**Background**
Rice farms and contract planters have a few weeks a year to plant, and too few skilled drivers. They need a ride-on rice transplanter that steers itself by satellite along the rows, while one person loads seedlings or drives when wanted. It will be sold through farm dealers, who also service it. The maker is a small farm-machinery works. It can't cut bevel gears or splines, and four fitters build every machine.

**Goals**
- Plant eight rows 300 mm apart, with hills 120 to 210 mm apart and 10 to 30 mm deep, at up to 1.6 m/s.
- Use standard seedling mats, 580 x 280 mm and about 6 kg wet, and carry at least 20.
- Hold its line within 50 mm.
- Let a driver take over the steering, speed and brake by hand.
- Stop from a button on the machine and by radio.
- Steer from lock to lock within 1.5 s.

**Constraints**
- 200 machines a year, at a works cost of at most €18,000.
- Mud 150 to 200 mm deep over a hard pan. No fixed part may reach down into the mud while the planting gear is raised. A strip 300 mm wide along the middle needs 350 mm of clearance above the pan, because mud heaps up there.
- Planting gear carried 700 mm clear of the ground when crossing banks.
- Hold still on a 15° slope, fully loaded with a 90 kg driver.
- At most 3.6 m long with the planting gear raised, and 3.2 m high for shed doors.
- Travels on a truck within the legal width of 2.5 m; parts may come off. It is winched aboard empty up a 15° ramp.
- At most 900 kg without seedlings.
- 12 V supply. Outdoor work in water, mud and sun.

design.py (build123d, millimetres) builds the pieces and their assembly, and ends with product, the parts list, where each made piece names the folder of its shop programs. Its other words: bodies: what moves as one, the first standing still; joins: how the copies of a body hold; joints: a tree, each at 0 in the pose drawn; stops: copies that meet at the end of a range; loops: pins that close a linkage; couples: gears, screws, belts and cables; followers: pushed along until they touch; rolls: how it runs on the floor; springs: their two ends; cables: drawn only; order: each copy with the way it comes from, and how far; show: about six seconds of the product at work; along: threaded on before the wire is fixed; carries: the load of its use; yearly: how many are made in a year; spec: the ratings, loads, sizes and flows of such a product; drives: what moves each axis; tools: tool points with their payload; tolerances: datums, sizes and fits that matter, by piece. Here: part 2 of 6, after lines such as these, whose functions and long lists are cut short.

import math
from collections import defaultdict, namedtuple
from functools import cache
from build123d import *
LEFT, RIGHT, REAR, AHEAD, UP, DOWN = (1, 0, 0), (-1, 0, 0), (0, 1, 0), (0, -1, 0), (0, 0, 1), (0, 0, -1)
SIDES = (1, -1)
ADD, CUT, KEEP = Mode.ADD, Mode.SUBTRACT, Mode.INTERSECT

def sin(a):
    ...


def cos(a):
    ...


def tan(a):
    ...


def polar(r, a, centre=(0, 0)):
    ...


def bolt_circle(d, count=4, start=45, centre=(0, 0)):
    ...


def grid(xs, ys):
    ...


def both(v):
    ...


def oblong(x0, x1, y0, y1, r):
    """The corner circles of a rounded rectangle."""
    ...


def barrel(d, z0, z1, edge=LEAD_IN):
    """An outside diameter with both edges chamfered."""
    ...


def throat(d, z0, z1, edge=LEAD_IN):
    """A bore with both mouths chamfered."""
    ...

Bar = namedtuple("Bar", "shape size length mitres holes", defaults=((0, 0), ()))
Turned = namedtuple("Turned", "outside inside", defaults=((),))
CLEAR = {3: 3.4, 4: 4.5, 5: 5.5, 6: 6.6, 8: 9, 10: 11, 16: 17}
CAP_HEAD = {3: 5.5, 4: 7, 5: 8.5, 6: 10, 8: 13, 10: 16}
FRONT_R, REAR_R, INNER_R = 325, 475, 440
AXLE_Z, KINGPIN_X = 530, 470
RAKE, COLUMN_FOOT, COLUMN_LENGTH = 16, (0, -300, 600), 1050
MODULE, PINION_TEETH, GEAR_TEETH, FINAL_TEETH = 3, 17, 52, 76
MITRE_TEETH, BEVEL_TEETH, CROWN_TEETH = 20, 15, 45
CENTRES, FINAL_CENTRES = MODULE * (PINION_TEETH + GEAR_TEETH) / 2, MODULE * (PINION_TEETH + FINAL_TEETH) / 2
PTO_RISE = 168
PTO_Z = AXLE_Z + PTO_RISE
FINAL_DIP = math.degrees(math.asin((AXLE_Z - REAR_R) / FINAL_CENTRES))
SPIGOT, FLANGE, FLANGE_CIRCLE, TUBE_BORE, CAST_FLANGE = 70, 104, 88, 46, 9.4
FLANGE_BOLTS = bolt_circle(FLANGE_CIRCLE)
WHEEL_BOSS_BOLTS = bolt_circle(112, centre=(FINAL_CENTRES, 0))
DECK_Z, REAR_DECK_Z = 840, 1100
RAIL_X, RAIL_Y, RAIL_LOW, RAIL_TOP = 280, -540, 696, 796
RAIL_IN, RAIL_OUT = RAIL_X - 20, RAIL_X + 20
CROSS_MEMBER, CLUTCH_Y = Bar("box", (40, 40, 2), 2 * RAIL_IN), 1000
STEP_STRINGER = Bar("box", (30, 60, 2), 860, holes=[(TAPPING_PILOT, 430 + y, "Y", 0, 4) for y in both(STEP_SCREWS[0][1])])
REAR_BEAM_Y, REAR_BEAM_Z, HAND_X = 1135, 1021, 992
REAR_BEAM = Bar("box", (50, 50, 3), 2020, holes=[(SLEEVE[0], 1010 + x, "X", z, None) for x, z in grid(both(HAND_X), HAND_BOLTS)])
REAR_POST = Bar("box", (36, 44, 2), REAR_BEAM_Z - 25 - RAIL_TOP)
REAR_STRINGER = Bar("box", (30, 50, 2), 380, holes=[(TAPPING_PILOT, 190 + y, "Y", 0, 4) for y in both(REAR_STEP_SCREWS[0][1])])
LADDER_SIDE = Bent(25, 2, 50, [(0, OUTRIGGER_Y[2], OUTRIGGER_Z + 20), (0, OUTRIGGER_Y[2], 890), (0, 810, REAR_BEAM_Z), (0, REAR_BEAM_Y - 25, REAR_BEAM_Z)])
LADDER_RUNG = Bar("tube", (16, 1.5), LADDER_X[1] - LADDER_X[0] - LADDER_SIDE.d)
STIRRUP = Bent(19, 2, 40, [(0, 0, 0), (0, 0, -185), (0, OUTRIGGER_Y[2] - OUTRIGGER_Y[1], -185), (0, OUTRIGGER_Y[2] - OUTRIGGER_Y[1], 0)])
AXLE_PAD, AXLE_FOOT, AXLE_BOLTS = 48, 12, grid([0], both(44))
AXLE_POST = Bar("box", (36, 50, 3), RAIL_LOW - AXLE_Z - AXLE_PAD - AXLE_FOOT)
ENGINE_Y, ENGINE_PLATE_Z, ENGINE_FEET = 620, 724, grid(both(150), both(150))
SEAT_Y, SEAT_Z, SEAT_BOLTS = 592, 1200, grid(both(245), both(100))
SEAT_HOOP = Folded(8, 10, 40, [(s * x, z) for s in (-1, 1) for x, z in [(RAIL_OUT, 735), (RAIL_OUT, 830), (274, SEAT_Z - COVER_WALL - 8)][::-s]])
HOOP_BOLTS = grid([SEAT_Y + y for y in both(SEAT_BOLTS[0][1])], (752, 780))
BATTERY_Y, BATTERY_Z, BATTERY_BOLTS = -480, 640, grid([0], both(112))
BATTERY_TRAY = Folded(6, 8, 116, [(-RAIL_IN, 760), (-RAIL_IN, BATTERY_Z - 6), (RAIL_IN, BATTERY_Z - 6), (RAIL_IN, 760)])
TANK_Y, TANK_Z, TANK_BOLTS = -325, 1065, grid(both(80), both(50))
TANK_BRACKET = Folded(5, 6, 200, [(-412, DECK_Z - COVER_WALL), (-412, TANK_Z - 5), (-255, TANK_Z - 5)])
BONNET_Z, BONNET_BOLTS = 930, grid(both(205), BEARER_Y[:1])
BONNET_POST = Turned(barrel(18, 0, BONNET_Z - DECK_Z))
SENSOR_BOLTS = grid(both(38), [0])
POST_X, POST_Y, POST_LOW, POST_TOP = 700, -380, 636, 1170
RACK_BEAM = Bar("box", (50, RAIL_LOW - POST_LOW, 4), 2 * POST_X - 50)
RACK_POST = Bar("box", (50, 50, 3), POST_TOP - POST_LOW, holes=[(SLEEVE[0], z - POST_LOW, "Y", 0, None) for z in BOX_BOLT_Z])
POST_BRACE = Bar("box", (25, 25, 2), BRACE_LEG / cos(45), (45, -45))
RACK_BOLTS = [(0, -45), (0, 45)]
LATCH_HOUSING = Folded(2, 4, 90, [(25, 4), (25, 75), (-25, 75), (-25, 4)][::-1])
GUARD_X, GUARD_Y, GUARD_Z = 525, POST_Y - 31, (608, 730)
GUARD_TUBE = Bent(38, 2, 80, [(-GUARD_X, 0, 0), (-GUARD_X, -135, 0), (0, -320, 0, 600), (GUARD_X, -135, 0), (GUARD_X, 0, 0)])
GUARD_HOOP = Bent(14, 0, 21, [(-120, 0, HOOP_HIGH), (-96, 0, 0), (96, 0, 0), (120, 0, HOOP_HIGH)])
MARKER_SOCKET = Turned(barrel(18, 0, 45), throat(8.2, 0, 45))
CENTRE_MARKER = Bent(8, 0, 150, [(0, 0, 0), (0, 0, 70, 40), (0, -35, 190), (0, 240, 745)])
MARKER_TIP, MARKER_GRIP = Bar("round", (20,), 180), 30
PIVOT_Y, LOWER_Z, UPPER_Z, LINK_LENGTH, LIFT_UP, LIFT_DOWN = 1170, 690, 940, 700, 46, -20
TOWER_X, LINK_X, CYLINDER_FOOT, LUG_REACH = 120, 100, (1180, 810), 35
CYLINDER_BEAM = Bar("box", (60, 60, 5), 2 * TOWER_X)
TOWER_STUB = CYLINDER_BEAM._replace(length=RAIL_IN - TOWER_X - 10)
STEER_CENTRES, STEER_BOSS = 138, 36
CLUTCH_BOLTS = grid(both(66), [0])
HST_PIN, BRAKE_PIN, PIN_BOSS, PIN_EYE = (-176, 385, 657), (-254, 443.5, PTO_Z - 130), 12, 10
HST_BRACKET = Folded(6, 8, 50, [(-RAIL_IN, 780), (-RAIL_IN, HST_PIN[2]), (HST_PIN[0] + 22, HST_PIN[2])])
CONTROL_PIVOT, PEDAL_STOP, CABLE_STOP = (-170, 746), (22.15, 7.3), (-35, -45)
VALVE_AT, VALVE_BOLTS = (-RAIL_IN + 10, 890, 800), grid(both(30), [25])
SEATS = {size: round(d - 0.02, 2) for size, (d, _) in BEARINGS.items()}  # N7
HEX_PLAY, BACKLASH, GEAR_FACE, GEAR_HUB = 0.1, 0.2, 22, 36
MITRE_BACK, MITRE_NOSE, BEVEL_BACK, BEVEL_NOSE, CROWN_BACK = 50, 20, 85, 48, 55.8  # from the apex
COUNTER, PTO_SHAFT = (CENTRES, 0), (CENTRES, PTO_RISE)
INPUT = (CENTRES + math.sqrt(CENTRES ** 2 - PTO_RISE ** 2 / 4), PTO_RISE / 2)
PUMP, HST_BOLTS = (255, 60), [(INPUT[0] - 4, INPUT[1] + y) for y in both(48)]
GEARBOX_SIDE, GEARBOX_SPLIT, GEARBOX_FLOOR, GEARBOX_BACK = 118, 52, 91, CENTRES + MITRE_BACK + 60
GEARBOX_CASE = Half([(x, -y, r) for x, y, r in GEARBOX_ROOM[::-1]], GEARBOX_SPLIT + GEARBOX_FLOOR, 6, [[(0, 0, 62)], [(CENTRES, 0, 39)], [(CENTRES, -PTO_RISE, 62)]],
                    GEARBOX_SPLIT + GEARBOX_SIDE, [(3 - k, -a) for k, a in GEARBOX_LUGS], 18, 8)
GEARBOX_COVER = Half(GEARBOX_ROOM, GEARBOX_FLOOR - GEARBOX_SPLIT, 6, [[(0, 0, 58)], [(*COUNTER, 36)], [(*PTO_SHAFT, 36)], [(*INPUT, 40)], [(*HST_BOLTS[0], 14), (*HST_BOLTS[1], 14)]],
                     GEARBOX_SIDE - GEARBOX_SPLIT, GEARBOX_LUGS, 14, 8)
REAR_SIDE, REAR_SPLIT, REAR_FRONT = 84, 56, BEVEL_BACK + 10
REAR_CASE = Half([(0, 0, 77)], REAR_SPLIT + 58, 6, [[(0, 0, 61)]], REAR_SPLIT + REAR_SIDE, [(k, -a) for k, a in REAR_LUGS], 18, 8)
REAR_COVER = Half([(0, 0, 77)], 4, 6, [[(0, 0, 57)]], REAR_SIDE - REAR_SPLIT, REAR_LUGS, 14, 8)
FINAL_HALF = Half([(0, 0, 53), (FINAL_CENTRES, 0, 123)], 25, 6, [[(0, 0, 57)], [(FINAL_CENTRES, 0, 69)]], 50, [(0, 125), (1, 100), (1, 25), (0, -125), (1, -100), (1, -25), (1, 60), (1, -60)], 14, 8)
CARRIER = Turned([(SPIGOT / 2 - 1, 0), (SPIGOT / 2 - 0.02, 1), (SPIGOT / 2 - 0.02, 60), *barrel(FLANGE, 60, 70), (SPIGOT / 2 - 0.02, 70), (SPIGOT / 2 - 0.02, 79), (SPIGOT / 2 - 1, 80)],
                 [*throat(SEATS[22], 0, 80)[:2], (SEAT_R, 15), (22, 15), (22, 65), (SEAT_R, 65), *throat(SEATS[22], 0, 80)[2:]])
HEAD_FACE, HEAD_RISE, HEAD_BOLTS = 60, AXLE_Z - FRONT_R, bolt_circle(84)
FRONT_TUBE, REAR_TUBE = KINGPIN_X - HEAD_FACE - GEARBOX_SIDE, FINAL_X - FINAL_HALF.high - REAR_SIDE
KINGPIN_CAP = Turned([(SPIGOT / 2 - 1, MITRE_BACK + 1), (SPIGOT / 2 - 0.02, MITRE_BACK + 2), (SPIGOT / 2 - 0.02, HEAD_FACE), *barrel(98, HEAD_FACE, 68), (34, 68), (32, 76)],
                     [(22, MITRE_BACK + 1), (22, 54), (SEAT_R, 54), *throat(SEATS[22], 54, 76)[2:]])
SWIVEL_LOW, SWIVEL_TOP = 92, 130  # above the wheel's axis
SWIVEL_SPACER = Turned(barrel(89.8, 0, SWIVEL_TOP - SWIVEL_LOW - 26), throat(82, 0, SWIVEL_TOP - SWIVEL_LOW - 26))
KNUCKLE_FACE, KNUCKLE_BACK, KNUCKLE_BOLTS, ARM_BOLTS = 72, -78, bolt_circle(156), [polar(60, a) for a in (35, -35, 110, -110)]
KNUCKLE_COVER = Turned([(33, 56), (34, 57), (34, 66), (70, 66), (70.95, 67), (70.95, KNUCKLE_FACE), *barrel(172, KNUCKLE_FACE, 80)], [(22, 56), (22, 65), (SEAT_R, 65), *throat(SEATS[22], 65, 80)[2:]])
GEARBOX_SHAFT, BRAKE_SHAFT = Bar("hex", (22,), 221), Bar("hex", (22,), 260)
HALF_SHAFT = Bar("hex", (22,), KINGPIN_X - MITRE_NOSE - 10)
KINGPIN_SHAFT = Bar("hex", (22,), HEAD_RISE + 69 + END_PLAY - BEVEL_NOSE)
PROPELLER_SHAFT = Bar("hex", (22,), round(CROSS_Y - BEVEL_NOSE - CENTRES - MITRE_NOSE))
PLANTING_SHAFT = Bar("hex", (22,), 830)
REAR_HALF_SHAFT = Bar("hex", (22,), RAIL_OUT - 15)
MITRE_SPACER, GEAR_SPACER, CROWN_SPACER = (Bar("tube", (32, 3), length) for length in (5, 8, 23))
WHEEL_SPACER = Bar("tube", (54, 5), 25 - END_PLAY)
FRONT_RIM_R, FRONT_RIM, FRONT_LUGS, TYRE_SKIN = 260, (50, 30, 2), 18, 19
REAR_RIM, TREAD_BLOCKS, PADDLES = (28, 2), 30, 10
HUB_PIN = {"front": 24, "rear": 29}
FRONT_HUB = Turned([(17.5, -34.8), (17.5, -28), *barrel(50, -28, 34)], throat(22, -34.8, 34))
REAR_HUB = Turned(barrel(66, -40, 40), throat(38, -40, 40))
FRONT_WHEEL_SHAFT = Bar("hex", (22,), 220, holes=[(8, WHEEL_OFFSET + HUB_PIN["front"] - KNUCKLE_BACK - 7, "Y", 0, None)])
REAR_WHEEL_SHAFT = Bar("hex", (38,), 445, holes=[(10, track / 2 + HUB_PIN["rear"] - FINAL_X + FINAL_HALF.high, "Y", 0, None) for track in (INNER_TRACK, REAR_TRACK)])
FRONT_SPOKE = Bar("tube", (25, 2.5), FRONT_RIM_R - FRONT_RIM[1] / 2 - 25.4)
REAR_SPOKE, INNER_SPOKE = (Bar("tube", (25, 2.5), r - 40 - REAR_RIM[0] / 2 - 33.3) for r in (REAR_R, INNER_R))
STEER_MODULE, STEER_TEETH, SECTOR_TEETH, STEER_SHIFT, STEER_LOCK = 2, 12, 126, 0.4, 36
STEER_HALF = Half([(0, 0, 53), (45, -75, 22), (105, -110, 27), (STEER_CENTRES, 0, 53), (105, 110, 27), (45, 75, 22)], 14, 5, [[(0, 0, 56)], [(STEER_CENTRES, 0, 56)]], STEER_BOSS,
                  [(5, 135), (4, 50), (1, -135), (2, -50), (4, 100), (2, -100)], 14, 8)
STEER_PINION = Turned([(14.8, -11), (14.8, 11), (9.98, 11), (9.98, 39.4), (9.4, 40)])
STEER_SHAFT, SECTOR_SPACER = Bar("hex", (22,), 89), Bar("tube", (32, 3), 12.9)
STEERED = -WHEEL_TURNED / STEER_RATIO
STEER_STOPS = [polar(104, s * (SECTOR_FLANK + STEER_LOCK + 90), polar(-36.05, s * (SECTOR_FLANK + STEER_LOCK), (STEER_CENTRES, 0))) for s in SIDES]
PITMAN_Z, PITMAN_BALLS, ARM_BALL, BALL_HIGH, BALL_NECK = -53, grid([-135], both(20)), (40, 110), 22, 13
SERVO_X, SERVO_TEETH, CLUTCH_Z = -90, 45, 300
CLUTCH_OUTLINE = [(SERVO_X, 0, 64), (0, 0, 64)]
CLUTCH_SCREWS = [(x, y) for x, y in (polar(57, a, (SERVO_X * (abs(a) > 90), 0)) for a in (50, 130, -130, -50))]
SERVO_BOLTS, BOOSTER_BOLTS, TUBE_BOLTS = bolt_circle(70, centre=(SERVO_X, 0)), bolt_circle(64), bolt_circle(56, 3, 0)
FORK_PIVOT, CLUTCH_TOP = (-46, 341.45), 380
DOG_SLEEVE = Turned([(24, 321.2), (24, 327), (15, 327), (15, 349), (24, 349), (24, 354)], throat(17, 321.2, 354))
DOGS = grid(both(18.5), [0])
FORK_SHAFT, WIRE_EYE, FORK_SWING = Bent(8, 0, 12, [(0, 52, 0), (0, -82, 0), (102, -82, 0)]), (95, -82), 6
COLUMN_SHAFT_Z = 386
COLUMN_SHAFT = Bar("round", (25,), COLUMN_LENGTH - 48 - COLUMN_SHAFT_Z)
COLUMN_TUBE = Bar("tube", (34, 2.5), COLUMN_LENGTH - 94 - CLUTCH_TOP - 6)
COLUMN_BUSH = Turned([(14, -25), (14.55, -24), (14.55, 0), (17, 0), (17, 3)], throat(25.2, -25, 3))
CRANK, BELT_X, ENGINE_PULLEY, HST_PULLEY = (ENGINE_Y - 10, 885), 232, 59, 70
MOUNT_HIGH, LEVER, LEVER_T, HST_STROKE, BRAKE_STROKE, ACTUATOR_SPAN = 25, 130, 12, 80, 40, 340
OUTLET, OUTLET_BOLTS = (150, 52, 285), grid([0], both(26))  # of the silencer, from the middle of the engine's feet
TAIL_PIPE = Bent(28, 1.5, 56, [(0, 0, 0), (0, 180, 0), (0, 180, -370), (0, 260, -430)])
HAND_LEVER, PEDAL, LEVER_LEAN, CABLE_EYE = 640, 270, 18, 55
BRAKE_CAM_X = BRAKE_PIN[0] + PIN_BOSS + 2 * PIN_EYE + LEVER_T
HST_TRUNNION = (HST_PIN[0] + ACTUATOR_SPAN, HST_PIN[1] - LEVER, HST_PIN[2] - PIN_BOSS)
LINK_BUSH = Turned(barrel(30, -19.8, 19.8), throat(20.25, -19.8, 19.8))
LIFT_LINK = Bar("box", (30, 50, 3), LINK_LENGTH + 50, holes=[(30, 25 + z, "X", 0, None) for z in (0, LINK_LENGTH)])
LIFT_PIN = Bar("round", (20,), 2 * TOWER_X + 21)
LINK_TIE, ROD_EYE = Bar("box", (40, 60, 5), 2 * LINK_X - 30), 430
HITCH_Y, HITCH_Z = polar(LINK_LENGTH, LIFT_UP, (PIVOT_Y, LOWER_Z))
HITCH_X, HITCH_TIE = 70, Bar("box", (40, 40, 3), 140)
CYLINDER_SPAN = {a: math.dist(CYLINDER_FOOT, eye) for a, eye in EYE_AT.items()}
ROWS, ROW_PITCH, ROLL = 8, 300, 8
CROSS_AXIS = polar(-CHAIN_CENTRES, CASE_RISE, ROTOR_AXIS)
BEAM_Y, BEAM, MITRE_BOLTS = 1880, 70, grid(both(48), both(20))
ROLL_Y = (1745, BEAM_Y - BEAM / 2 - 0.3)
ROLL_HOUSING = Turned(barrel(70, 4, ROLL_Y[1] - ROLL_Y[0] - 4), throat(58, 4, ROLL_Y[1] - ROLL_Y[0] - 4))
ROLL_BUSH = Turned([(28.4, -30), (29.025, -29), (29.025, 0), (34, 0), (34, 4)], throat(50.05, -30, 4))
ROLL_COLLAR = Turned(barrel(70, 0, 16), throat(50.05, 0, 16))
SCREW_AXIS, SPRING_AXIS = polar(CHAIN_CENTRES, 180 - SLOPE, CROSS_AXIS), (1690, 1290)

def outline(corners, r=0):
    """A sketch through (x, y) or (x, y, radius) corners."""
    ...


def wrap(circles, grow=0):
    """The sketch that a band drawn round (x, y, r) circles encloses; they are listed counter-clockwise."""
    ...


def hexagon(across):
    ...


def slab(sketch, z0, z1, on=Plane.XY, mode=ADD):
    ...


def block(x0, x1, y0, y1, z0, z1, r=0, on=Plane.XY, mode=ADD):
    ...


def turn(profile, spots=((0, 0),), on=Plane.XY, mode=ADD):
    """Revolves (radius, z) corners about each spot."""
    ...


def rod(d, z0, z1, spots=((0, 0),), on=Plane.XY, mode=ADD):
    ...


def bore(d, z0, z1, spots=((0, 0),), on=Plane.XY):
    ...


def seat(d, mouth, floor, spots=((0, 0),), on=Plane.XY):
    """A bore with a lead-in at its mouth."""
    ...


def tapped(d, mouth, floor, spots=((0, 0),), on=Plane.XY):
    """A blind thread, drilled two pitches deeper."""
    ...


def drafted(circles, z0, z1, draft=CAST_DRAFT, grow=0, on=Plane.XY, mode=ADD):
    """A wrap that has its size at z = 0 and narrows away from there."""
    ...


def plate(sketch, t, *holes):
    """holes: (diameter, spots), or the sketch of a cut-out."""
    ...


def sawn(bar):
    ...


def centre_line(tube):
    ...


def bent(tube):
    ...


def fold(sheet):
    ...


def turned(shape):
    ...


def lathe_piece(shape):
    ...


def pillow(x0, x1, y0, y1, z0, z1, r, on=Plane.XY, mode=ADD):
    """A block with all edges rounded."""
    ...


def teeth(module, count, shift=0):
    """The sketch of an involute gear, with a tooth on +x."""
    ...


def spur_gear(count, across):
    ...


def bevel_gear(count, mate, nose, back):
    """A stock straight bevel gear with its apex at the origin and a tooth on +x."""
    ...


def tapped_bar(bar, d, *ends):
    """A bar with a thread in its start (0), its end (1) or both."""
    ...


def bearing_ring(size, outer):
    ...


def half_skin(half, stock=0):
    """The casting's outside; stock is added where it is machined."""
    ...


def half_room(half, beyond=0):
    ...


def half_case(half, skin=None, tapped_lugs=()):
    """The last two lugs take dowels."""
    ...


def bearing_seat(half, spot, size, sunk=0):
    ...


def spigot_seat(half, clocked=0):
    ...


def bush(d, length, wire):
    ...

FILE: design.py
def make_step_stringer():
    return sawn(STEP_STRINGER)


def make_rear_post():
    return sawn(REAR_POST)


def make_rear_beam():
    return sawn(REAR_BEAM)


def make_rear_stringer():
    return sawn(REAR_STRINGER)


def make_ladder_side():
    return bent(LADDER_SIDE)


def make_ladder_rung():
    return sawn(LADDER_RUNG)


def make_stirrup():
    return bent(STIRRUP)


def make_stirrup_tread():
    return plate(wrap(oblong(-40, 40, -110, 110, 12)), 4, (14, grid(both(24), range(-80, 81, 40))))


def make_pivot_pad():
    return plate(wrap([(0, 0, 30)]), 15, (8, [(0, 0)]), (6, [PEDAL_STOP]))


def make_actuator_boss():
    return plate(wrap([(0, 0, 16)]), PIN_BOSS, (8, [(0, 0)]))


def make_cable_stop():
    return plate(outline([(-16, 0, 1), (-52, -46), (-34, -62), (16, 0, 1)], 10), 5, (6.6, [CABLE_STOP]))


def make_axle_post():
    return sawn(AXLE_POST)


def make_axle_foot():
    return plate(wrap(oblong(-26, 26, -60, 60, 8)), AXLE_FOOT, (CLEAR[10] + 1, AXLE_BOLTS))


def hanger_bolts():
    """Four screws round the pinion shaft of the final drive, and two above its wheel shaft."""
    return [(x * cos(FINAL_DIP) + y * sin(FINAL_DIP), y * cos(FINAL_DIP) - x * sin(FINAL_DIP)) for x, y in FLANGE_BOLTS + WHEEL_BOSS_BOLTS[:2]]


def make_axle_hanger():
    top = RAIL_TOP - AXLE_Z - 20
    return plate(outline([(-62, -58), (50, -58), (90, -22), (146, -22), (166, -56), (200, -56), (200, 0), (40, top), (-130, top), (-130, 150)], 10), 8, (CLEAR[8] + 1, hanger_bolts()), (70, [(10, 110)]))


def make_engine_plate():
    slots = [wrap([(x, y + dy, CLEAR[8] / 2) for dy in both(-12)]) for x, y in ENGINE_FEET]  # the engine slides back to tension the belt
    return plate(outline([(-RAIL_IN, -185), (200, -185), (200, -10, 15), (RAIL_IN, -10), (RAIL_IN, 185), (-RAIL_IN, 185)], 3), 6, *slots, wrap(oblong(-115, 115, -110, 110, 30)))


def make_seat_hoop():
    with BuildPart() as part:
        fold(SEAT_HOOP)
        bore(8, SEAT_Z - 20, SEAT_Z, grid([0], both(SEAT_BOLTS[0][0])))
        bore(CLEAR[8], -400, 400, [(0, z) for _, z in HOOP_BOLTS[:2]], Plane.XZ)
    return part.part


def make_battery_tray():
    with BuildPart() as part:
        fold(BATTERY_TRAY)
        bore(6, BATTERY_Z - BATTERY_TRAY.t, BATTERY_Z, BATTERY_BOLTS)
    return part.part


def make_tank_bracket():
    with BuildPart() as part:
        fold(TANK_BRACKET)
        bore(CLEAR[6], TANK_Z - TANK_BRACKET.t, TANK_Z, [(x, TANK_Y + y) for x, y in TANK_BOLTS])
    return part.part


def make_bonnet_post():
    with BuildPart() as part:
        turned(BONNET_POST)
        tapped(8, BONNET_Z - DECK_Z, BONNET_Z - DECK_Z - 16)
    return part.part


def make_sensor_plate():
    return plate(wrap(oblong(-50, 50, -90, 35, 5)), 6, (6, SENSOR_BOLTS))


def make_steering_bracket():
    bolts = [(x + c, y) for c in (0, STEER_CENTRES) for x, y in FLANGE_BOLTS]
    front = (POST_Y + 25 - COLUMN_FOOT[1] - STEER_BOSS * sin(RAKE)) / cos(RAKE)
    return plate(outline([(front, -150, 2), (0, -150), (190, -55), (190, 55), (0, 150), (front, 150, 2)], 15), 8, (CLEAR[8], bolts), (44, [(0, 0), (STEER_CENTRES, 0)]))


def make_clutch_bracket():
    top = RAIL_TOP - 40 - PTO_Z
    return plate(outline([(-84, top, 1), (-84, -20), (-40, -64), (40, -64), (84, -20), (84, top, 1)], 12), 8, (8, CLUTCH_BOLTS), (96.5, [(0, 0)]))


def make_hst_bracket():
    with BuildPart() as part:
        fold(HST_BRACKET)
        bore(CLEAR[8], HST_PIN[2], HST_PIN[2] + 6, [(0, HST_PIN[0])])
    return part.part


def make_brake_bracket():
    return plate(outline([(-22, -20), (22, -20), (28, 152), (-28, 152)], 6), 6, (CLEAR[8], [(0, 0)]))


def make_valve_plate():
    return plate(wrap(oblong(-45, 45, -60, 45, 5)), 10, (8, VALVE_BOLTS))


def make_tower_plate():
    top, back = REAR_BEAM_Z - 25, CLUTCH_Y + 20
    corners = [(back, RAIL_TOP - 50, 2), (PIVOT_Y - 20, LOWER_Z - 32), (PIVOT_Y + 34, LOWER_Z - 32), (PIVOT_Y + 34, top), (REAR_BEAM_Y - 30, top, 2), (back, RAIL_TOP + 10, 2)]
    return plate(Pos(-PIVOT_Y, -LOWER_Z) * outline(corners, 20), 10, (16.3, [(0, 0)]), (20.3, [(0, UPPER_Z - LOWER_Z)]))


def make_tower_stub():
    return sawn(TOWER_STUB)


def make_cylinder_beam():
    return sawn(CYLINDER_BEAM)


def cylinder_lug(hole):
    return plate(outline([(-LUG_REACH, -22, 1), (24, -22), (24, 22), (-LUG_REACH, 22, 1)], 20), 10, (hole, [(0, 0)]))


def make_cylinder_lug():
    return cylinder_lug(20.3)


def make_cylinder_nut_lug():
    return cylinder_lug(16.3)


def make_rack_beam():
    return sawn(RACK_BEAM)


def make_rack_post():
    return sawn(RACK_POST)


def make_post_brace():
    return sawn(POST_BRACE)


def make_post_cap():
    return plate(wrap(oblong(-38, 38, -62, 62, 12)), 10, (10, RACK_BOLTS), (20, [(0, 0)]))


def make_post_housing():
    with BuildPart() as part:
        fold(LATCH_HOUSING)
        bore(20, -40, 40, [(0, 45)], Plane.XZ)
    return part.part


def make_guard_plate():
    return plate(wrap([(0, 0, 28), (0, GUARD_Z[1] - GUARD_Z[0], 28)]), 6, (8, [(0, 0), (0, GUARD_Z[1] - GUARD_Z[0])]))


def make_guard_tube():
    return bent(GUARD_TUBE)


def make_guard_hoop():
    return bent(GUARD_HOOP)


def make_tow_eye():
    return plate(outline([(-24, 0, 1), (-24, -52), (24, -52), (24, 0, 1)], 8), 6, (16, [(0, -30)]))


def make_marker_socket():
    with BuildPart() as part:
        turned(MARKER_SOCKET)
        bore(5, 0, 10, [(0, 30)], Plane.YZ)
    return part.part


def make_centre_marker():
    end = centre_line(CENTRE_MARKER)[-1]
    pin = end @ 1 - (end % 1) * MARKER_GRIP / 2
    with BuildPart() as part:
        add(bent(CENTRE_MARKER))
        bore(3, -5, 5, [(pin.Y, pin.Z)], Plane.YZ)
    return part.part


def make_marker_tip():
    with BuildPart() as part:
        add(sawn(MARKER_TIP))
        bore(CENTRE_MARKER.d + 0.2, 0, MARKER_GRIP)
        bore(3, -11, 11, [(0, MARKER_GRIP / 2)], Plane.YZ)
    return part.part


# ---------------------------------------------------------------- transmission
def make_bearing_17_outer_ring():
    return bearing_ring(17, True)


def make_bearing_17_inner_ring():
    return bearing_ring(17, False)


def make_bearing_22_outer_ring():
    return bearing_ring(22, True)


def make_bearing_22_inner_ring():
    return bearing_ring(22, False)


def make_bearing_38_outer_ring():
    return bearing_ring(38, True)


def make_bearing_38_inner_ring():
    return bearing_ring(38, False)


def make_bearing_6806_outer_ring():
    return bearing_ring(6806, True)


def make_bearing_6806_inner_ring():
    return bearing_ring(6806, False)


def make_bearing_6913_outer_ring():
    return bearing_ring(6913, True)


def make_bearing_6913_inner_ring():
    return bearing_ring(6913, False)


def make_sealing_cap():
    return lathe_piece(Turned(barrel(52, 0.5, 7), [(23, 0.5), (23, 5), (0, 5), (0, 7)]))


def make_deep_sealing_cap():
    return lathe_piece(Turned(barrel(52, 0.5, 14.5), [(23, 0.5), (23, 12.5), (0, 12.5), (0, 14.5)]))


def make_mitre_gear():
    return bevel_gear(MITRE_TEETH, MITRE_TEETH, MITRE_NOSE, MITRE_BACK)


def make_bevel_pinion():
    return bevel_gear(BEVEL_TEETH, CROWN_TEETH, BEVEL_NOSE + 5, BEVEL_BACK)


def make_crown_wheel():
    return bevel_gear(CROWN_TEETH, BEVEL_TEETH, 24, CROWN_BACK)


def make_pinion():
    return spur_gear(PINION_TEETH, 22)


def make_reduction_gear():
    return spur_gear(GEAR_TEETH, 22)


def make_axle_gear():
    return spur_gear(GEAR_TEETH, 38)


def make_final_gear():
    return spur_gear(FINAL_TEETH, 38)


def make_differential():
    with BuildPart() as part:
        turn([(0, -52), (30, -52), (41, -38), (41, 34), (28, 48), (0, 48)])
        slab(hexagon(38), -90, -52)
        for s in SIDES:
            slab(hexagon(22), s * 10, s * 90, mode=CUT)
    return part.part


def make_rear_differential():
    with BuildPart() as part:
        add(make_crown_wheel())
        turn([(0, -CROWN_BACK), (24, -CROWN_BACK), (41, -42), (41, 14), (24, 24), (24, CROWN_BACK), (0, CROWN_BACK)])
        for s in SIDES:
            slab(hexagon(22), s * 10, s * CROWN_BACK, mode=CUT)
    return part.part


def make_mitre_spacer():
    return sawn(MITRE_SPACER)


def make_gear_spacer():
    return sawn(GEAR_SPACER)


def make_crown_spacer():
    return sawn(CROWN_SPACER)


def make_wheel_spacer():
    return sawn(WHEEL_SPACER)


def make_axle_washer():
    return plate(wrap([(0, 0, 27)]), 5, (CLEAR[10], [(0, 0)]))


def make_gearbox_shaft():
    return tapped_bar(GEARBOX_SHAFT, 8, 1)


def make_brake_shaft():
    return tapped_bar(BRAKE_SHAFT, 8, 1)


def make_half_shaft():
    return sawn(HALF_SHAFT)


def make_kingpin_shaft():
    return tapped_bar(KINGPIN_SHAFT, 8, 1)


def make_front_wheel_shaft():
    return tapped_bar(FRONT_WHEEL_SHAFT, 8, 0)


def make_propeller_shaft():
    return sawn(PROPELLER_SHAFT)


def make_planting_shaft():
    return sawn(PLANTING_SHAFT)


def make_rear_half_shaft():
    return sawn(REAR_HALF_SHAFT)


def make_rear_wheel_shaft():
    return tapped_bar(REAR_WHEEL_SHAFT, 10, 0)


def gearbox_skin(stock=0):
    with BuildPart() as part:
        add(half_skin(GEARBOX_CASE, stock))
        for y in (0, -PTO_RISE):
            drafted(oblong(150, GEARBOX_BACK + 5.5, y - 54, y + 54, 12), -stock, GEARBOX_SPLIT + 56)
    return part.part


def gearbox_room(beyond=0):
    """The outer corners of the pads at the back are cored out."""
    with BuildPart() as part:
        add(half_room(GEARBOX_CASE, beyond))
        drafted(oblong(140, GEARBOX_BACK - 16, -PTO_RISE - 45, 45, 10), -beyond, GEARBOX_SPLIT + 46)
    return part.part


def make_gearbox_case():
    with BuildPart() as part:
        half_case(GEARBOX_CASE, gearbox_skin(), range(5))
        add(gearbox_room(), mode=CUT)
        block(GEARBOX_BACK, 250, -300, 100, 0, 200, mode=CUT)
        spigot_seat(GEARBOX_CASE)
        for y in (0, -PTO_RISE):
            bearing_seat(GEARBOX_CASE, (CENTRES, y), 22, 7)
            seat(SPIGOT, GEARBOX_BACK, 180, [(y, GEARBOX_SPLIT)], Plane.YZ)
            tapped(8, GEARBOX_BACK, GEARBOX_BACK - 12, bolt_circle(FLANGE_CIRCLE, centre=(y, GEARBOX_SPLIT)), Plane.YZ)
        tapped(8, GEARBOX_CASE.high, GEARBOX_CASE.high - 16, bolt_circle(FLANGE_CIRCLE, centre=(CENTRES, -PTO_RISE)))
    return part.part


def make_gearbox_cover():
    with BuildPart() as part:
        half_case(GEARBOX_COVER)
        spigot_seat(GEARBOX_COVER)
        for spot in (COUNTER, PTO_SHAFT):
            bearing_seat(GEARBOX_COVER, spot, 22, 7)
        seat(60, GEARBOX_COVER.high, GEARBOX_COVER.depth, [INPUT])
        tapped(10, GEARBOX_COVER.high, GEARBOX_COVER.high - 20, HST_BOLTS)
    return part.part


def make_bearing_carrier():
    with BuildPart() as part:
        turned(CARRIER)
        bore(CLEAR[8], 60, 70, FLANGE_BOLTS)
    return part.part


def rear_skin(stock=0):
    with BuildPart() as part:
        add(half_skin(REAR_CASE, stock))
        drafted(oblong(-REAR_FRONT - 5.5, -30, -56, 56, 12), -stock, REAR_SPLIT + 56)
    return part.part


def make_rear_axle_case():
    with BuildPart() as part:
        half_case(REAR_CASE, rear_skin(), range(4))
        block(-130, -REAR_FRONT, -60, 60, 0, 200, mode=CUT)
        spigot_seat(REAR_CASE, FINAL_DIP)
        seat(SPIGOT, -REAR_FRONT, -60, [(0, REAR_SPLIT)], Plane.YZ)
        tapped(8, -REAR_FRONT, 16 - REAR_FRONT, bolt_circle(FLANGE_CIRCLE, centre=(0, REAR_SPLIT)), Plane.YZ)
    return part.part


def make_rear_axle_cover():
    with BuildPart() as part:
        half_case(REAR_COVER)
        spigot_seat(REAR_COVER, -FINAL_DIP)
    return part.part


def make_final_drive_half():
    with BuildPart() as part:
        half_case(FINAL_HALF, tapped_lugs=range(3))
        bearing_seat(FINAL_HALF, (FINAL_CENTRES, 0), 38)
        seat(SPIGOT, FINAL_HALF.high, FINAL_HALF.high - 5.5)
        bearing_seat(FINAL_HALF._replace(high=FINAL_HALF.high - 5.5), (0, 0), 22)
        tapped(8, FINAL_HALF.high, FINAL_HALF.high - 18, FLANGE_BOLTS + WHEEL_BOSS_BOLTS)
    return part.part


def axle_tube_skin(length, stock=0):
    """Along z, with a flange and a spigot at each end. The front one has a pad for the chassis."""
    back = CAST_FLANGE if stock else 10
    end = [(0, -5 - stock), (SPIGOT / 2 - 0.02 + stock, -5 - stock), (SPIGOT / 2 - 0.02 + stock, -stock), (FLANGE / 2, -stock), (FLANGE / 2, back), (46 - back, back), (32, 14)]
    with BuildPart() as part:
        turn([*end, (30, length / 2), *[(r, length - z) for r, z in end[::-1]]])
        if length == FRONT_TUBE:
            for s in SIDES:
                drafted(oblong(RAIL_X - GEARBOX_SIDE - 24, RAIL_X - GEARBOX_SIDE + 24, 24, AXLE_PAD + 3, 3), 0, s * 58, on=Plane.ZY)
            if not stock:
                block(-60, 60, AXLE_PAD, 60, 50, length - 50, mode=CUT)
    return part.part


def axle_tube(length):
    with BuildPart() as part:
        add(axle_tube_skin(length))
        bore(TUBE_BORE, -5, length + 5)
        for face, way in ((0, 1), (length, -1)):
            seat(SEATS[22], face - 5 * way, face + 10 * way)
            bore(CLEAR[8], face, face + 10 * way, FLANGE_BOLTS)
        if length == FRONT_TUBE:
            bore(10, -60, 0, [(y, RAIL_X - GEARBOX_SIDE) for _, y in AXLE_BOLTS], Plane.XZ)
    return part.part


def make_front_axle_tube():
    return axle_tube(FRONT_TUBE)


def make_rear_axle_tube():
    return axle_tube(REAR_TUBE)


def head_skin(stock=0):
    """z is the kingpin and -x looks at the axle."""
    low, collar = BEVEL_BACK - HEAD_RISE - stock, SWIVEL_TOP - HEAD_RISE
    with BuildPart() as part:
        turn([(0, low), (32.5 + stock, low), (32.5 + stock, collar - 2 * stock), (36.5, collar - stock), (37, collar + 12), (44, -46), (44, 30), (49, 40), (49, HEAD_FACE + stock), (0, HEAD_FACE + stock)])
        turn([(0, -HEAD_FACE - stock), (FLANGE / 2, -HEAD_FACE - stock), (FLANGE / 2, -41), (41, -36), (41, 0), (0, 0)], on=Plane.YZ)
    return part.part


def head_room(prints=0):
    with BuildPart() as part:
        low, top = BEVEL_BACK - HEAD_RISE - prints, HEAD_FACE + prints
        turn([(0, low - 1), (22, low), (22, -50), (33.5, -38), (33.5, top), (0, top + 1)])
        turn([(0, -top - 1), (32, -top), (32, 0), (0, 0)], on=Plane.YZ)
    return part.part


def make_kingpin_head():
    low = BEVEL_BACK - HEAD_RISE
    with BuildPart() as part:
        add(head_skin())
        add(head_room(), mode=CUT)
        seat(SPIGOT, HEAD_FACE, 46)
        seat(SPIGOT, -HEAD_FACE, -14, on=Plane.YZ)
        seat(SEATS[22], low, low + 15)
        turn([(31, SWIVEL_LOW - HEAD_RISE), (33, SWIVEL_LOW - HEAD_RISE), (33, SWIVEL_LOW - HEAD_RISE - 2.6), (31, SWIVEL_LOW - HEAD_RISE - 2.6)], mode=CUT)  # DIN 471
        tapped(6, HEAD_FACE, HEAD_FACE - 14, HEAD_BOLTS)
        tapped(8, -HEAD_FACE, 16 - HEAD_FACE, FLANGE_BOLTS, Plane.YZ)
    return part.part


def make_kingpin_cap():
    with BuildPart() as part:
        turned(KINGPIN_CAP)
        bore(CLEAR[6], HEAD_FACE, 68, HEAD_BOLTS)
    return part.part


def make_swivel_spacer():
    return lathe_piece(SWIVEL_SPACER)


def make_circlip():
    return plate(wrap([(0, 0, 36)]), 2.5, (62, [(0, 0)]), outline([(20, -4), (40, -4), (40, 4), (20, 4)]))


def knuckle_skin(stock=0):
    """z is the kingpin and +x looks at the wheel."""
    with BuildPart() as part:
        turn([(0, KNUCKLE_BACK - stock), (34, KNUCKLE_BACK - stock), (37, -60), (80, -50, 20), (80, 48), (86, 54), (86, KNUCKLE_FACE + stock), (0, KNUCKLE_FACE + stock)], on=Plane.YZ)
        turn([(0, 20), (49, 20), (53, 90), (53, 102), (68, 110), (68, SWIVEL_TOP + stock), (0, SWIVEL_TOP + stock)])
    return part.part


def knuckle_room(prints=0):
    with BuildPart() as part:
        turn([(0, KNUCKLE_BACK - prints - 1), (22, KNUCKLE_BACK - prints), (22, -53), (73, -43, 13), (73, 46), (69, 52), (69, KNUCKLE_FACE + prints), (0, KNUCKLE_FACE + prints + 3)], on=Plane.YZ)
        turn([(0, 20), (40, 20), (40, SWIVEL_TOP + prints), (0, SWIVEL_TOP + prints + 2)])
    return part.part


def make_knuckle():
    with BuildPart() as part:
        add(knuckle_skin())
        add(knuckle_room(), mode=CUT)
        seat(SEATS[6913], SWIVEL_TOP, SWIVEL_LOW)
        seat(142, KNUCKLE_FACE, 46, on=Plane.YZ)
        seat(SEATS[22], KNUCKLE_BACK, KNUCKLE_BACK + 22, on=Plane.YZ)
        tapped(8, SWIVEL_TOP, SWIVEL_TOP - 16, ARM_BOLTS)
        tapped(6, KNUCKLE_FACE, KNUCKLE_FACE - 14, KNUCKLE_BOLTS, Plane.YZ)
    return part.part


def make_knuckle_cover():
    with BuildPart() as part:
        turned(KNUCKLE_COVER)
        bore(CLEAR[6], KNUCKLE_FACE, 80, KNUCKLE_BOLTS)
    return part.part


def make_knuckle_arm():
    return plate(wrap([(0, 0, 70), (ARM_BALL[0], -ARM_BALL[1], 16)]), 10, (82, [(0, 0)]), (CLEAR[8], ARM_BOLTS), (10, [(ARM_BALL[0], -ARM_BALL[1])]))


# ---------------------------------------------------------------- wheels
def hub(shape, across, pin, z):
    with BuildPart() as part:
        turned(shape)
        slab(hexagon(across + HEX_PLAY), -50, 50, mode=CUT)
        bore(pin, -50, 50, [(0, z)], Plane.XZ)
    return part.part


def make_front_hub():
    return hub(FRONT_HUB, 22, 8, HUB_PIN["front"])


def make_rear_hub():
    return hub(REAR_HUB, 38, 10, HUB_PIN["rear"])


def make_front_wheel_disc():
    return plate(wrap([(0, 0, 85)]), 4, (50.4, [(0, 0)]), (12, bolt_circle(110, start=0)))


def make_rear_wheel_web():
    star = [corner for a in (0, 120, 240) for corner in ((*polar(290, a - 4), 4), (*polar(290, a + 4), 4), (*polar(85, a + 60), 120))]
    return plate(outline(star), 3, (66.4, [(0, 0)]))


def make_front_spoke():
    return sawn(FRONT_SPOKE)


def make_rear_spoke():
    return sawn(REAR_SPOKE)


def make_inner_spoke():
    return sawn(INNER_SPOKE)


def front_rim_section(grow=0):
    wide, deep = FRONT_RIM[0] / 2 + grow, FRONT_RIM[1] / 2 + grow
    return [(FRONT_RIM_R + r, z) for r, z in ((-deep, -wide), (deep, -wide), (deep, wide), (-deep, wide))]


def make_front_rim():
    with BuildPart() as part:
        turn(front_rim_section())
        turn(front_rim_section(-FRONT_RIM[2]), mode=CUT)
    return part.part


def rear_rim(r):
    with BuildPart() as part:
        Torus(r - 40, REAR_RIM[0] / 2)
        Torus(r - 40, REAR_RIM[0] / 2 - REAR_RIM[1], mode=CUT)
    return part.part


def make_rear_rim():
    return rear_rim(REAR_R)


def make_inner_rim():
    return rear_rim(INNER_R)


def make_front_tyre():
    bead, side, tread = FRONT_RIM_R - FRONT_RIM[1] / 2 + 2, FRONT_RIM[0] / 2 + TYRE_SKIN, FRONT_RIM_R + FRONT_RIM[1] / 2 + TYRE_SKIN
    with BuildPart() as part:
        turn([(bead, -side + 8), (bead + 18, -side), (tread, -side, 14), (tread, side, 14), (bead + 18, side), (bead, side - 8)])
        for s in SIDES:  # staggered lugs
            lug = Solid.extrude(outline([(tread - 16, -11), (FRONT_R + 1, -8), (FRONT_R + 1, 8), (tread - 16, 11)]), (0, 0, s * (side + 2)))
            add([Rot(Z=360 * (k + (s > 0) / 2) / FRONT_LUGS) * lug for k in range(FRONT_LUGS)])
        turn([(tread - 2, -8), (FRONT_R, -6), (FRONT_R, 6), (tread - 2, 8)])
        turn([(bead, -60), (FRONT_R - 14, -60), (FRONT_R, -6), (FRONT_R, 6), (FRONT_R - 14, 60), (bead, 60)], mode=KEEP)
        turn(front_rim_section(), mode=CUT)
    return part.part


def rear_tyre(r):
    """A narrow rubber band with blocks on its crown and paddles across it."""
    with BuildPart() as part:
        turn([(r - 42, -20), (r - 34, -22), (r - 20, -16), (r - 14, 0), (r - 20, 16), (r - 34, 22), (r - 42, 20)])
        lug = Solid.extrude(Plane.XY.offset(-13) * outline([(r - 24, -11), (r, -7), (r, 7), (r - 24, 11)]), (0, 0, 26))
        add([Rot(Z=360 * k / TREAD_BLOCKS) * lug for k in range(TREAD_BLOCKS)])
        paddle = Solid.extrude(Plane.XZ.offset(-7) * outline([(r - 41, -45), (r - 2, -45, 14), (r - 2, 45, 14), (r - 41, 45)]), (0, -14, 0))
        add([Rot(Z=360 * (k / PADDLES + 0.5 / TREAD_BLOCKS)) * paddle for k in range(PADDLES)])
        rod(2 * r, -50, 50, mode=KEEP)
        Torus(r - 40, REAR_RIM[0] / 2, mode=CUT)
    return part.part


def make_rear_tyre():
    return rear_tyre(REAR_R)


def make_inner_tyre():
    return rear_tyre(INNER_R)


# ---------------------------------------------------------------- steering
def make_steering_case_half():
    with BuildPart() as part:
        half_case(STEER_HALF, tapped_lugs=range(2))
        for x in (0, STEER_CENTRES):
            bearing_seat(STEER_HALF, (x, 0), 22)
            tapped(8, STEER_BOSS, STEER_BOSS - 16, bolt_circle(FLANGE_CIRCLE, centre=(x, 0)))
        bore(12, 0, STEER_BOSS, STEER_STOPS)
    return part.part


def make_steering_pinion():
    with BuildPart() as part:
        slab(teeth(STEER_MODULE, STEER_TEETH, STEER_SHIFT), -11, 11)
        turned(Turned(STEER_PINION.outside[2:]))
        bore(6, -20, 20, [(0, 26)], Plane.XZ)
    return part.part


def sector_blank():
    with BuildPart() as part:
        slab(wrap([(0, 0, 30), (*polar(150, -37.5), 1), (200, 0, 1), (*polar(150, 37.5), 1)]), 0, 16)
        rod(STEER_MODULE * (SECTOR_TEETH + 2 - 2 * STEER_SHIFT), 0, 16, mode=KEEP)
        bore(21, 0, 16)
    return part.part


def make_steering_sector():
    with BuildPart() as part:
        add(sector_blank())
        slab(teeth(STEER_MODULE, SECTOR_TEETH, -STEER_SHIFT - 0.01), 0, 16, mode=KEEP)
        slab(hexagon(22 + HEX_PLAY), 0, 16, mode=CUT)
    return part.part


def make_steering_shaft():
    return tapped_bar(STEER_SHAFT, 8, 0, 1)


def make_magnet_screw():
    with BuildPart() as part:
        turned(Turned([(4, -12), (4, 0), (15, 0), (15, 2)]))
        slab(hexagon(13), 2, 6.5)
    return part.part


def make_sector_spacer():
    return sawn(SECTOR_SPACER)


def steering_arm(hole):
    return plate(wrap([(0, 0, 28), *[(*spot, 16) for spot in PITMAN_BALLS]]), 16, hole, (10, PITMAN_BALLS))


def make_steering_arm():
    return steering_arm(hexagon(22 + HEX_PLAY))


def make_end_washer():
    return plate(wrap([(0, 0, 14)]), 3, (9, [(0, 0)]))


def make_angle_sensor():
    with BuildPart() as part:
        block(-40, 40, -40, 40, 0, 4, 8)
        rod(50, 4, 28)
        block(20, 38, -8, 8, 10, 24, 2)
        bore(CLEAR[8], 0, 4, FLANGE_BOLTS)
    return part.part


def tie_rod_ends(s, steered=0, swivelled=0):
    """The centres of both balls, with the steering arm and the knuckle turned by these angles."""
    arm, knuckle = COLUMN * at(STEER_CENTRES) * Rot(Z=steered), at(s * KINGPIN_X, 0, FRONT_R + SWIVEL_TOP + 10) * Rot(Z=swivelled)
    return Vector(point(arm, PITMAN_BALLS[0][0], -s * PITMAN_BALLS[0][1], PITMAN_Z - BALL_HIGH)), Vector(point(knuckle, s * ARM_BALL[0], -ARM_BALL[1], BALL_HIGH))


def swivel(s):
    """The angle at which its tie rod holds a knuckle."""
    low, high = STEERED - 10, STEERED + 10
    while high - low > 1e-6:
        middle = (low + high) / 2
        if s * (math.dist(*tie_rod_ends(s, STEERED, middle)) - math.dist(*tie_rod_ends(s))) > 0:
            high = middle
        else:
            low = middle
    return low


def tie_rod_bar():
    inner, outer = tie_rod_ends(1)
    return Bar("round", (18,), (outer - inner).length - 60)


def make_tie_rod():
    return tapped_bar(tie_rod_bar(), 10, 0, 1)


def make_rod_end_ball():
    with BuildPart() as part:
        Sphere(12)
        rod(15, -BALL_HIGH, BALL_NECK)
        bore(10.1, -BALL_HIGH, BALL_NECK)
    return part.part


def make_rod_end():
    with BuildPart() as part:
        rod(33, -5, 5, on=Plane.YZ)
        turned(Turned([(4.8, 14), (4.8, 18), (8, 22), (8, 30), (5, 30), (5, 48)]))
        Sphere(12.04, mode=CUT)
    return part.part


def make_steering_booster():
    foot = STEER_BOSS + 8
    with BuildPart() as part:
        turned(Turned([(52, foot), (52, foot + 8), (33, foot + 8), (33, 150), (45, 160), (45, 260), (40, 265), (40, CLUTCH_Z)], [(15.05, foot), (15.05, CLUTCH_Z)]))
        block(30, 58, -35, 35, 195, 225, 6)
        bore(CLEAR[8], foot, foot + 8, FLANGE_BOLTS)
        bore(6, CLUTCH_Z - 14, CLUTCH_Z, BOOSTER_BOLTS)
    return part.part


def make_booster_shaft():
    with BuildPart() as part:
        turned(Turned([(15, 16), (15, 311), (9.97, 311), (9.97, 321.1), (7, 321.1), (7, COLUMN_SHAFT_Z + 24)]))
        slab(hexagon(17), 321.1, COLUMN_SHAFT_Z)
        bore(20, 16, 40)
        bore(6, -20, 20, [(0, 26)], Plane.XZ.rotated((0, 0, 180 / STEER_TEETH)))
        bore(6, -20, 20, [(0, COLUMN_SHAFT_Z + 12)], Plane.XZ)
    return part.part


def make_steering_servo():
    with BuildPart() as part:  # 60 mm flange, 50 mm pilot, holes on a 70 mm circle
        block(-30, 30, -30, 30, -180, 0, 4)
        rod(54, -205, -180)
        rod(49.95, 0, 3)
        block(-12, 12, 30, 44, -178, -140, 3)
        bore(14.1, -30, 3)
        bore(5, -14, 0, bolt_circle(70))
    return part.part


def make_servo_shaft():
    with BuildPart() as part:
        rod(14, -30, 33)
        bore(6, -20, 20, [(0, 27)], Plane.XZ)
    return part.part

def make_clutch_base():
    with BuildPart() as part:
        slab(wrap(CLUTCH_OUTLINE), 0, 10)
        bore(50, 0, 10, [(SERVO_X, 0)])
        bore(32, 0, 10)
        bore(6, 0, 10, CLUTCH_SCREWS)
        for d, spots in ((5, SERVO_BOLTS), (6, BOOSTER_BOLTS)):
            bore(CLEAR[d], 0, 10, spots)
            bore(CAP_HEAD[d] + 1, 4, 10, spots)
    return part.part


def clutch_pockets():
    """Sketch and height of the rooms for the gears, and for hub, fork and sleeve."""
    return (wrap(CLUTCH_OUTLINE, -14.5), 11.3), (wrap([(SERVO_X, 0, 26), (0, 0, 34)]), 58)


def make_clutch_cover():
    high = CLUTCH_TOP - CLUTCH_Z - 10
    with BuildPart() as part:
        slab(wrap(CLUTCH_OUTLINE), 0, 16)
        slab(wrap(CLUTCH_OUTLINE, -22), 16, high)
        for pocket, top in clutch_pockets():
            slab(pocket, 0, top, mode=CUT)
        bore(28, 0, high)
        bore(CLEAR[6], 0, 16, CLUTCH_SCREWS)
        bore(6, 58, high, TUBE_BOLTS)
        bore(8.1, -50, 50, [(FORK_PIVOT[0], FORK_PIVOT[1] - CLUTCH_Z - 10)], Plane.XZ)
    return part.part


def servo_gear_blank(hole, hub):
    return Turned([(SERVO_TEETH + 2, 0), (SERVO_TEETH + 2, 10), *([(15, 10), (15, 22)] if hub else [])], throat(hole, 0, 22 if hub else 10))


def servo_gear(hole, hub):
    with BuildPart() as part:
        slab(teeth(STEER_MODULE, SERVO_TEETH), 0, 10)
        if hub:
            rod(30, 10, 22)
            bore(6, -20, 20, [(0, 16)], Plane.XZ)
        else:
            bore(6.2, 0, 10, DOGS)
        turn([(0, 0), *servo_gear_blank(hole, hub).inside, (0, 22)], mode=CUT)
    return part.part


def make_servo_gear():
    return servo_gear(14.02, True)


def make_dog_gear():
    return servo_gear(20, False)


def make_dog_sleeve():
    with BuildPart() as part:
        turned(DOG_SLEEVE)
        slab(hexagon(17 + HEX_PLAY), 320, 355, mode=CUT)
        bore(6, 320, 327, DOGS)
    return part.part


def make_clutch_spring():
    return bush(24, COLUMN_SHAFT_Z - 354, 1.6)


def make_clutch_fork():
    with BuildPart() as part:
        slab(outline([(-10, -28.9), (50, -28.9), (50, -16), (26, -16, 8), (26, 16, 8), (50, 16), (50, 28.9), (-10, 28.9)], 2), 0, 15)
        bore(8.05, -30, 30, [(0, 7.5)], Plane.XZ)
        bore(5, -10, 0, [(0, 7.5)], Plane.YZ)
    return part.part


def make_clutch_lever():
    with BuildPart() as part:
        add(bent(FORK_SHAFT))
        bore(2.5, -5, 5, [WIRE_EYE])
    return part.part


def make_column_shaft():
    with BuildPart() as part:
        add(sawn(COLUMN_SHAFT))
        bore(14.1, 0, 26)
        bore(6, -20, 20, [(0, 12), (0, COLUMN_SHAFT.length - 28)], Plane.XZ)
    return part.part


def make_column_flange():
    return plate(wrap([(0, 0, 38)]), 6, (29, [(0, 0)]), (CLEAR[6], TUBE_BOLTS))


def make_column_tube():
    return sawn(COLUMN_TUBE)


def make_column_bush():
    return lathe_piece(COLUMN_BUSH)


# ---------------------------------------------------------------- engine, HST, brake and their actuators
def make_engine_mount():
    with BuildPart() as part:
        rod(40, 0, MOUNT_HIGH)
        bore(8, 0, 11)
        bore(8, MOUNT_HIGH - 11, MOUNT_HIGH)
    return part.part


def make_engine():
    crank = (CRANK[0] - ENGINE_Y, CRANK[1] - ENGINE_PLATE_Z - 6 - MOUNT_HIGH)
    cylinder = Plane((20, *crank), LEFT, (0, sin(50), cos(50)))
    with BuildPart() as part:
        block(-168, 168, -168, 168, 0, 10, 16)
        pillow(-120, 175, -130, 120, 5, 235, 35)
        turn([(0, -205), (105, -205, 25), (120, -110), (0, -110)], [crank], Plane.YZ)  # fan cowl
        rod(80, 170, 205, [crank], Plane.YZ)
        block(-50, 50, -50, 50, 60, 290, 16, cylinder)
        for z in range(170, 260, 18):
            block(-72, 72, -68, 68, z, z + 5, 16, cylinder)
        pillow(-150, 20, -120, 30, 225, 370, 25)  # air cleaner
        turn([(0, -10), (58, -10, 15), (58, 195, 15), (0, 195)], [(-20, 285)], Plane.YZ)  # silencer
        slab(outlet_flange(), -30, 0, Plane(at(*OUTLET, REAR)))
        bore(25, -30, 0, on=Plane(at(*OUTLET, REAR)))
        bore(8, -12, 0, OUTLET_BOLTS, Plane(at(*OUTLET, REAR)))
        rod(70, -110, 40, [(-145, 150)], Plane.YZ)  # starter
        bore(25.1, 150, 205, [crank], Plane.YZ)
        bore(CLEAR[8], 0, 10, ENGINE_FEET)
    return part.part


def outlet_flange():
    return wrap([(*OUTLET_BOLTS[0], 10), (-1, 0, 19), (*OUTLET_BOLTS[1], 10), (1, 0, 19)])


def make_tail_pipe_flange():
    return plate(outlet_flange(), 6, (25, [(0, 0)]), (CLEAR[8], OUTLET_BOLTS))


def make_tail_pipe():
    return bent(TAIL_PIPE)


def pulley(r):
    """For an XPA belt, in the belt's plane."""
    turn([(0, BELT_X - 10), (r + 4, BELT_X - 10), (r + 4, BELT_X - 7), (r - 8, BELT_X - 3), (r - 8, BELT_X + 3), (r + 4, BELT_X + 7), (r + 4, BELT_X + 10), (0, BELT_X + 10)])


def make_crankshaft_pulley():
    with BuildPart() as part:
        rod(25, 150, BELT_X)
        pulley(ENGINE_PULLEY)
    return part.part


def make_drive_belt():
    wheels = [(PUMP[0], AXLE_Z + PUMP[1], HST_PULLEY), (*CRANK, ENGINE_PULLEY)]
    with BuildPart() as part:
        slab(wrap(wheels, 4), -7, 7)
        loft([Pos(0, 0, z) * wrap(wheels, grow) for z, grow in ((-7.5, 5.5), (-4, -5), (4, -5), (7.5, 5.5))], ruled=True, mode=CUT)
    return part.part


def make_hst():
    side = Plane((HST_TRUNNION[1], 0, HST_TRUNNION[0]), z_dir=(0, 1, 0))
    with BuildPart() as part:
        slab(wrap([(*HST_BOLTS[1], 14), (*PUMP, 46), (*INPUT, 30)]), GEARBOX_SIDE, 210)
        slab(wrap([(*spot, 14.5) for spot in HST_BOLTS]), GEARBOX_SIDE, 210)
        rod(78, GEARBOX_SIDE, 210, [INPUT])
        rod(59.95, GEARBOX_SIDE - 8, GEARBOX_SIDE, [INPUT])
        bore(26.1, GEARBOX_SIDE - 8, 150, [INPUT])
        bore(20.1, 185, 210, [PUMP])
        bore(20.1, 85, 120, on=side)
        bore(CLEAR[10], GEARBOX_SIDE, 210, HST_BOLTS)
    return part.part


def make_hst_output_shaft():
    with BuildPart() as part:
        slab(hexagon(22), 52, 88)
        rod(26, 88, 150)
    return part.part


def make_hst_input_pulley():
    with BuildPart() as part:
        rod(20, 185, BELT_X)
        pulley(HST_PULLEY)
    return part.part


def control_stub(length):
    with BuildPart() as part:
        rod(20, -length, 0)
        slab(hexagon(15), 0, LEVER_T)
        bore(8, LEVER_T - 18, LEVER_T)
    return part.part


def make_hst_trunnion():
    return control_stub(HST_TRUNNION[2] - AXLE_Z - 85)


def make_control_lever():
    return plate(wrap([(0, 0, 18), (LEVER, 0, 12)]), LEVER_T, hexagon(15.2), (8, [(LEVER, 0)]), (7, [(CABLE_EYE, 0)]))


def control_arm(length, eye):
    """Leans rearward from its pivot; the cable hooks into its eye."""
    lean, tail = Rot(Z=-LEVER_LEAN), min(eye, -12) - 12
    return plate(lean * outline([(-10, tail, 6), (10, tail, 6), (16, 0, 30), (9, length, 1), (-9, length, 1), (-16, 0, 30)]), 10, (10.3, [(0, 0)]), lean * wrap([(0, eye, 4)]))


def make_hand_lever():
    return control_arm(HAND_LEVER, -2 * CABLE_EYE)


def make_lever_grip():
    with BuildPart() as part:
        turn([(0, -40), (13, -40), (14, 20, 40), (24, 45, 12), (14, 62, 12), (0, 62)])
        block(-9.5, 9.5, -5, 5, -40, 0, mode=CUT)
    return part.part


def make_brake_pedal():
    return control_arm(PEDAL, CABLE_EYE)


def make_pedal_pad():
    return plate(wrap(oblong(-30, 30, -15, 95, 10)), 8, (12, grid(both(13), (25, 50, 75))))


def make_thrust_washer():
    return plate(wrap([(0, 0, 10)]), 1.5, (10.2, [(0, 0)]))


def make_brake():
    with BuildPart() as part:
        turned(Turned([(52, 0), (52, 10), (36, 10), (36, 50), (20, 60), (20, 82)], [(14, 0), (14, 36), (0, 36), (0, 56), (10.05, 56), (10.05, 82)]))
        bore(CLEAR[8], 0, 10, FLANGE_BOLTS)
    return part.part


def make_brake_cam():
    return control_stub(-BRAKE_CAM_X - GEARBOX_SIDE - 56)


def make_linear_actuator():
    with BuildPart() as part:
        block(-9.7, 9.7, -14, 14, -14, 20)
        slab(wrap([(0, 0, 21), (0, -42, 21)]), 20, 70)
        rod(34, 70, 275)
        rod(38, 70, 160, [(0, -42)])
        bore(20.1, 100, 275)
        bore(10.05, -30, 30, on=Plane.YZ)
    return part.part


def make_actuator_rod():
    with BuildPart() as part:
        rod(20, 100 + HST_STROKE / 2, ACTUATOR_SPAN - 24)
        block(-9.7, 9.7, -11, 11, ACTUATOR_SPAN - 24, ACTUATOR_SPAN + 12)
        bore(10.05, -30, 30, [(0, ACTUATOR_SPAN)], Plane.YZ)
    return part.part


def make_brake_actuator():
    return make_linear_actuator()


def make_brake_actuator_rod():
    return make_actuator_rod()


def make_planting_clutch():
    with BuildPart() as part:
        rod(96, -100, 0)
        slab(wrap([(*CLUTCH_BOLTS[0], 14), (0, 1, 47), (*CLUTCH_BOLTS[1], 14), (0, -1, 47)]), 0, 8)
        bore(34.1, -100, 8)
        bore(CLEAR[8], 0, 8, CLUTCH_BOLTS)
    return part.part


def make_clutch_output_shaft():
    """Input hub and output shaft, engaged."""
    with BuildPart() as part:
        rod(34, -100, 8)
        rod(30, 8, 42)
        slab(hexagon(22), 42, 74)
        slab(Rot(Z=out_at["planting shaft"].orientation.Z) * hexagon(22), -100, -54, mode=CUT)
    return part.part


# ---------------------------------------------------------------- lift
def make_lift_link():
    return sawn(LIFT_LINK)


def make_link_bush():
    return lathe_piece(LINK_BUSH)


def make_lift_pin():
    return tapped_bar(LIFT_PIN, 8, 0, 1)


def make_link_tie():
    return sawn(LINK_TIE)


def make_hitch_plate():
    top, stop = HITCH_Z + UPPER_Z - LOWER_Z, CROSS_AXIS[1] + BEAM / 2 / cos(ROLL) + (HITCH_X + 10) * tan(ROLL)
    corners = [(HITCH_Y - 28, top + 28), (HITCH_Y - 28, HITCH_Z - 30), (ROLL_Y[0], CROSS_AXIS[1], 5), (1830, CROSS_AXIS[1], 5), (1830, stop, 5), (BEAM_Y, stop, 3), (BEAM_Y, stop + 25, 5),
               (1725, HITCH_Z), (1718, SPRING_AXIS[1] + 30), (HITCH_Y + 24, top + 28)]
    return plate(Pos(-HITCH_Y, -HITCH_Z) * outline(corners, 20), 10, (16.3, [(0, 0), (0, UPPER_Z - LOWER_Z)]))


def make_hitch_tie():
    return sawn(HITCH_TIE)


def make_hitch_saddle():
    return plate(wrap(oblong(-HITCH_X, HITCH_X, 1, 75, 2)), 10, (70, [(0, 0)]))


def make_roll_housing():
    return lathe_piece(ROLL_HOUSING)


def make_roll_bush():
    return lathe_piece(ROLL_BUSH)


def make_roll_collar():
    with BuildPart() as part:
        turned(ROLL_COLLAR)
        bore(8, -40, 40, [(0, 8)], Plane.XZ)
    return part.part


def make_lift_cylinder():
    with BuildPart() as part:
        rod(42, -14.5, 14.5, on=Plane.YZ)
        rod(28, 0, 46)
        turned(Turned(barrel(66, 45, 330, 4), [(15.05, 45), (15.05, 330)]))
        rod(32, 45, 60)
        rod(18, 28, 44, [(0, 70)], Plane.YZ)
        bore(20.05, -20, 20, on=Plane.YZ)
    return part.part


def make_cylinder_rod():
    span = CYLINDER_SPAN[LIFT_UP]
    with BuildPart() as part:
        rod(30, 240, span - 45)
        rod(26, span - 45, span)
        rod(42, -14.5, 14.5, [(0, span)], Plane.YZ)
        bore(20.05, -20, 20, [(0, span)], Plane.YZ)
    return part.part


def make_lift_valve():
    with BuildPart() as part:
        block(-40, 40, 5, 75, 0, 40, 4)
        rod(36, -170, -75, [(0, 20)], Plane.XZ)
        bore(CLEAR[8], 0, 40, VALVE_BOLTS)
    return part.part


def yoke():
    """A fork whose pins lie on x and whose neck lies along +z."""
    for s in SIDES:
        slab(wrap([(0, 0, 9), (0, 34, 7)]), s * 22.1, s * 29, Plane.YZ)
    block(-29, 29, -8, 8, 34, 44)
    bore(10.05, -30, 30, on=Plane.YZ)
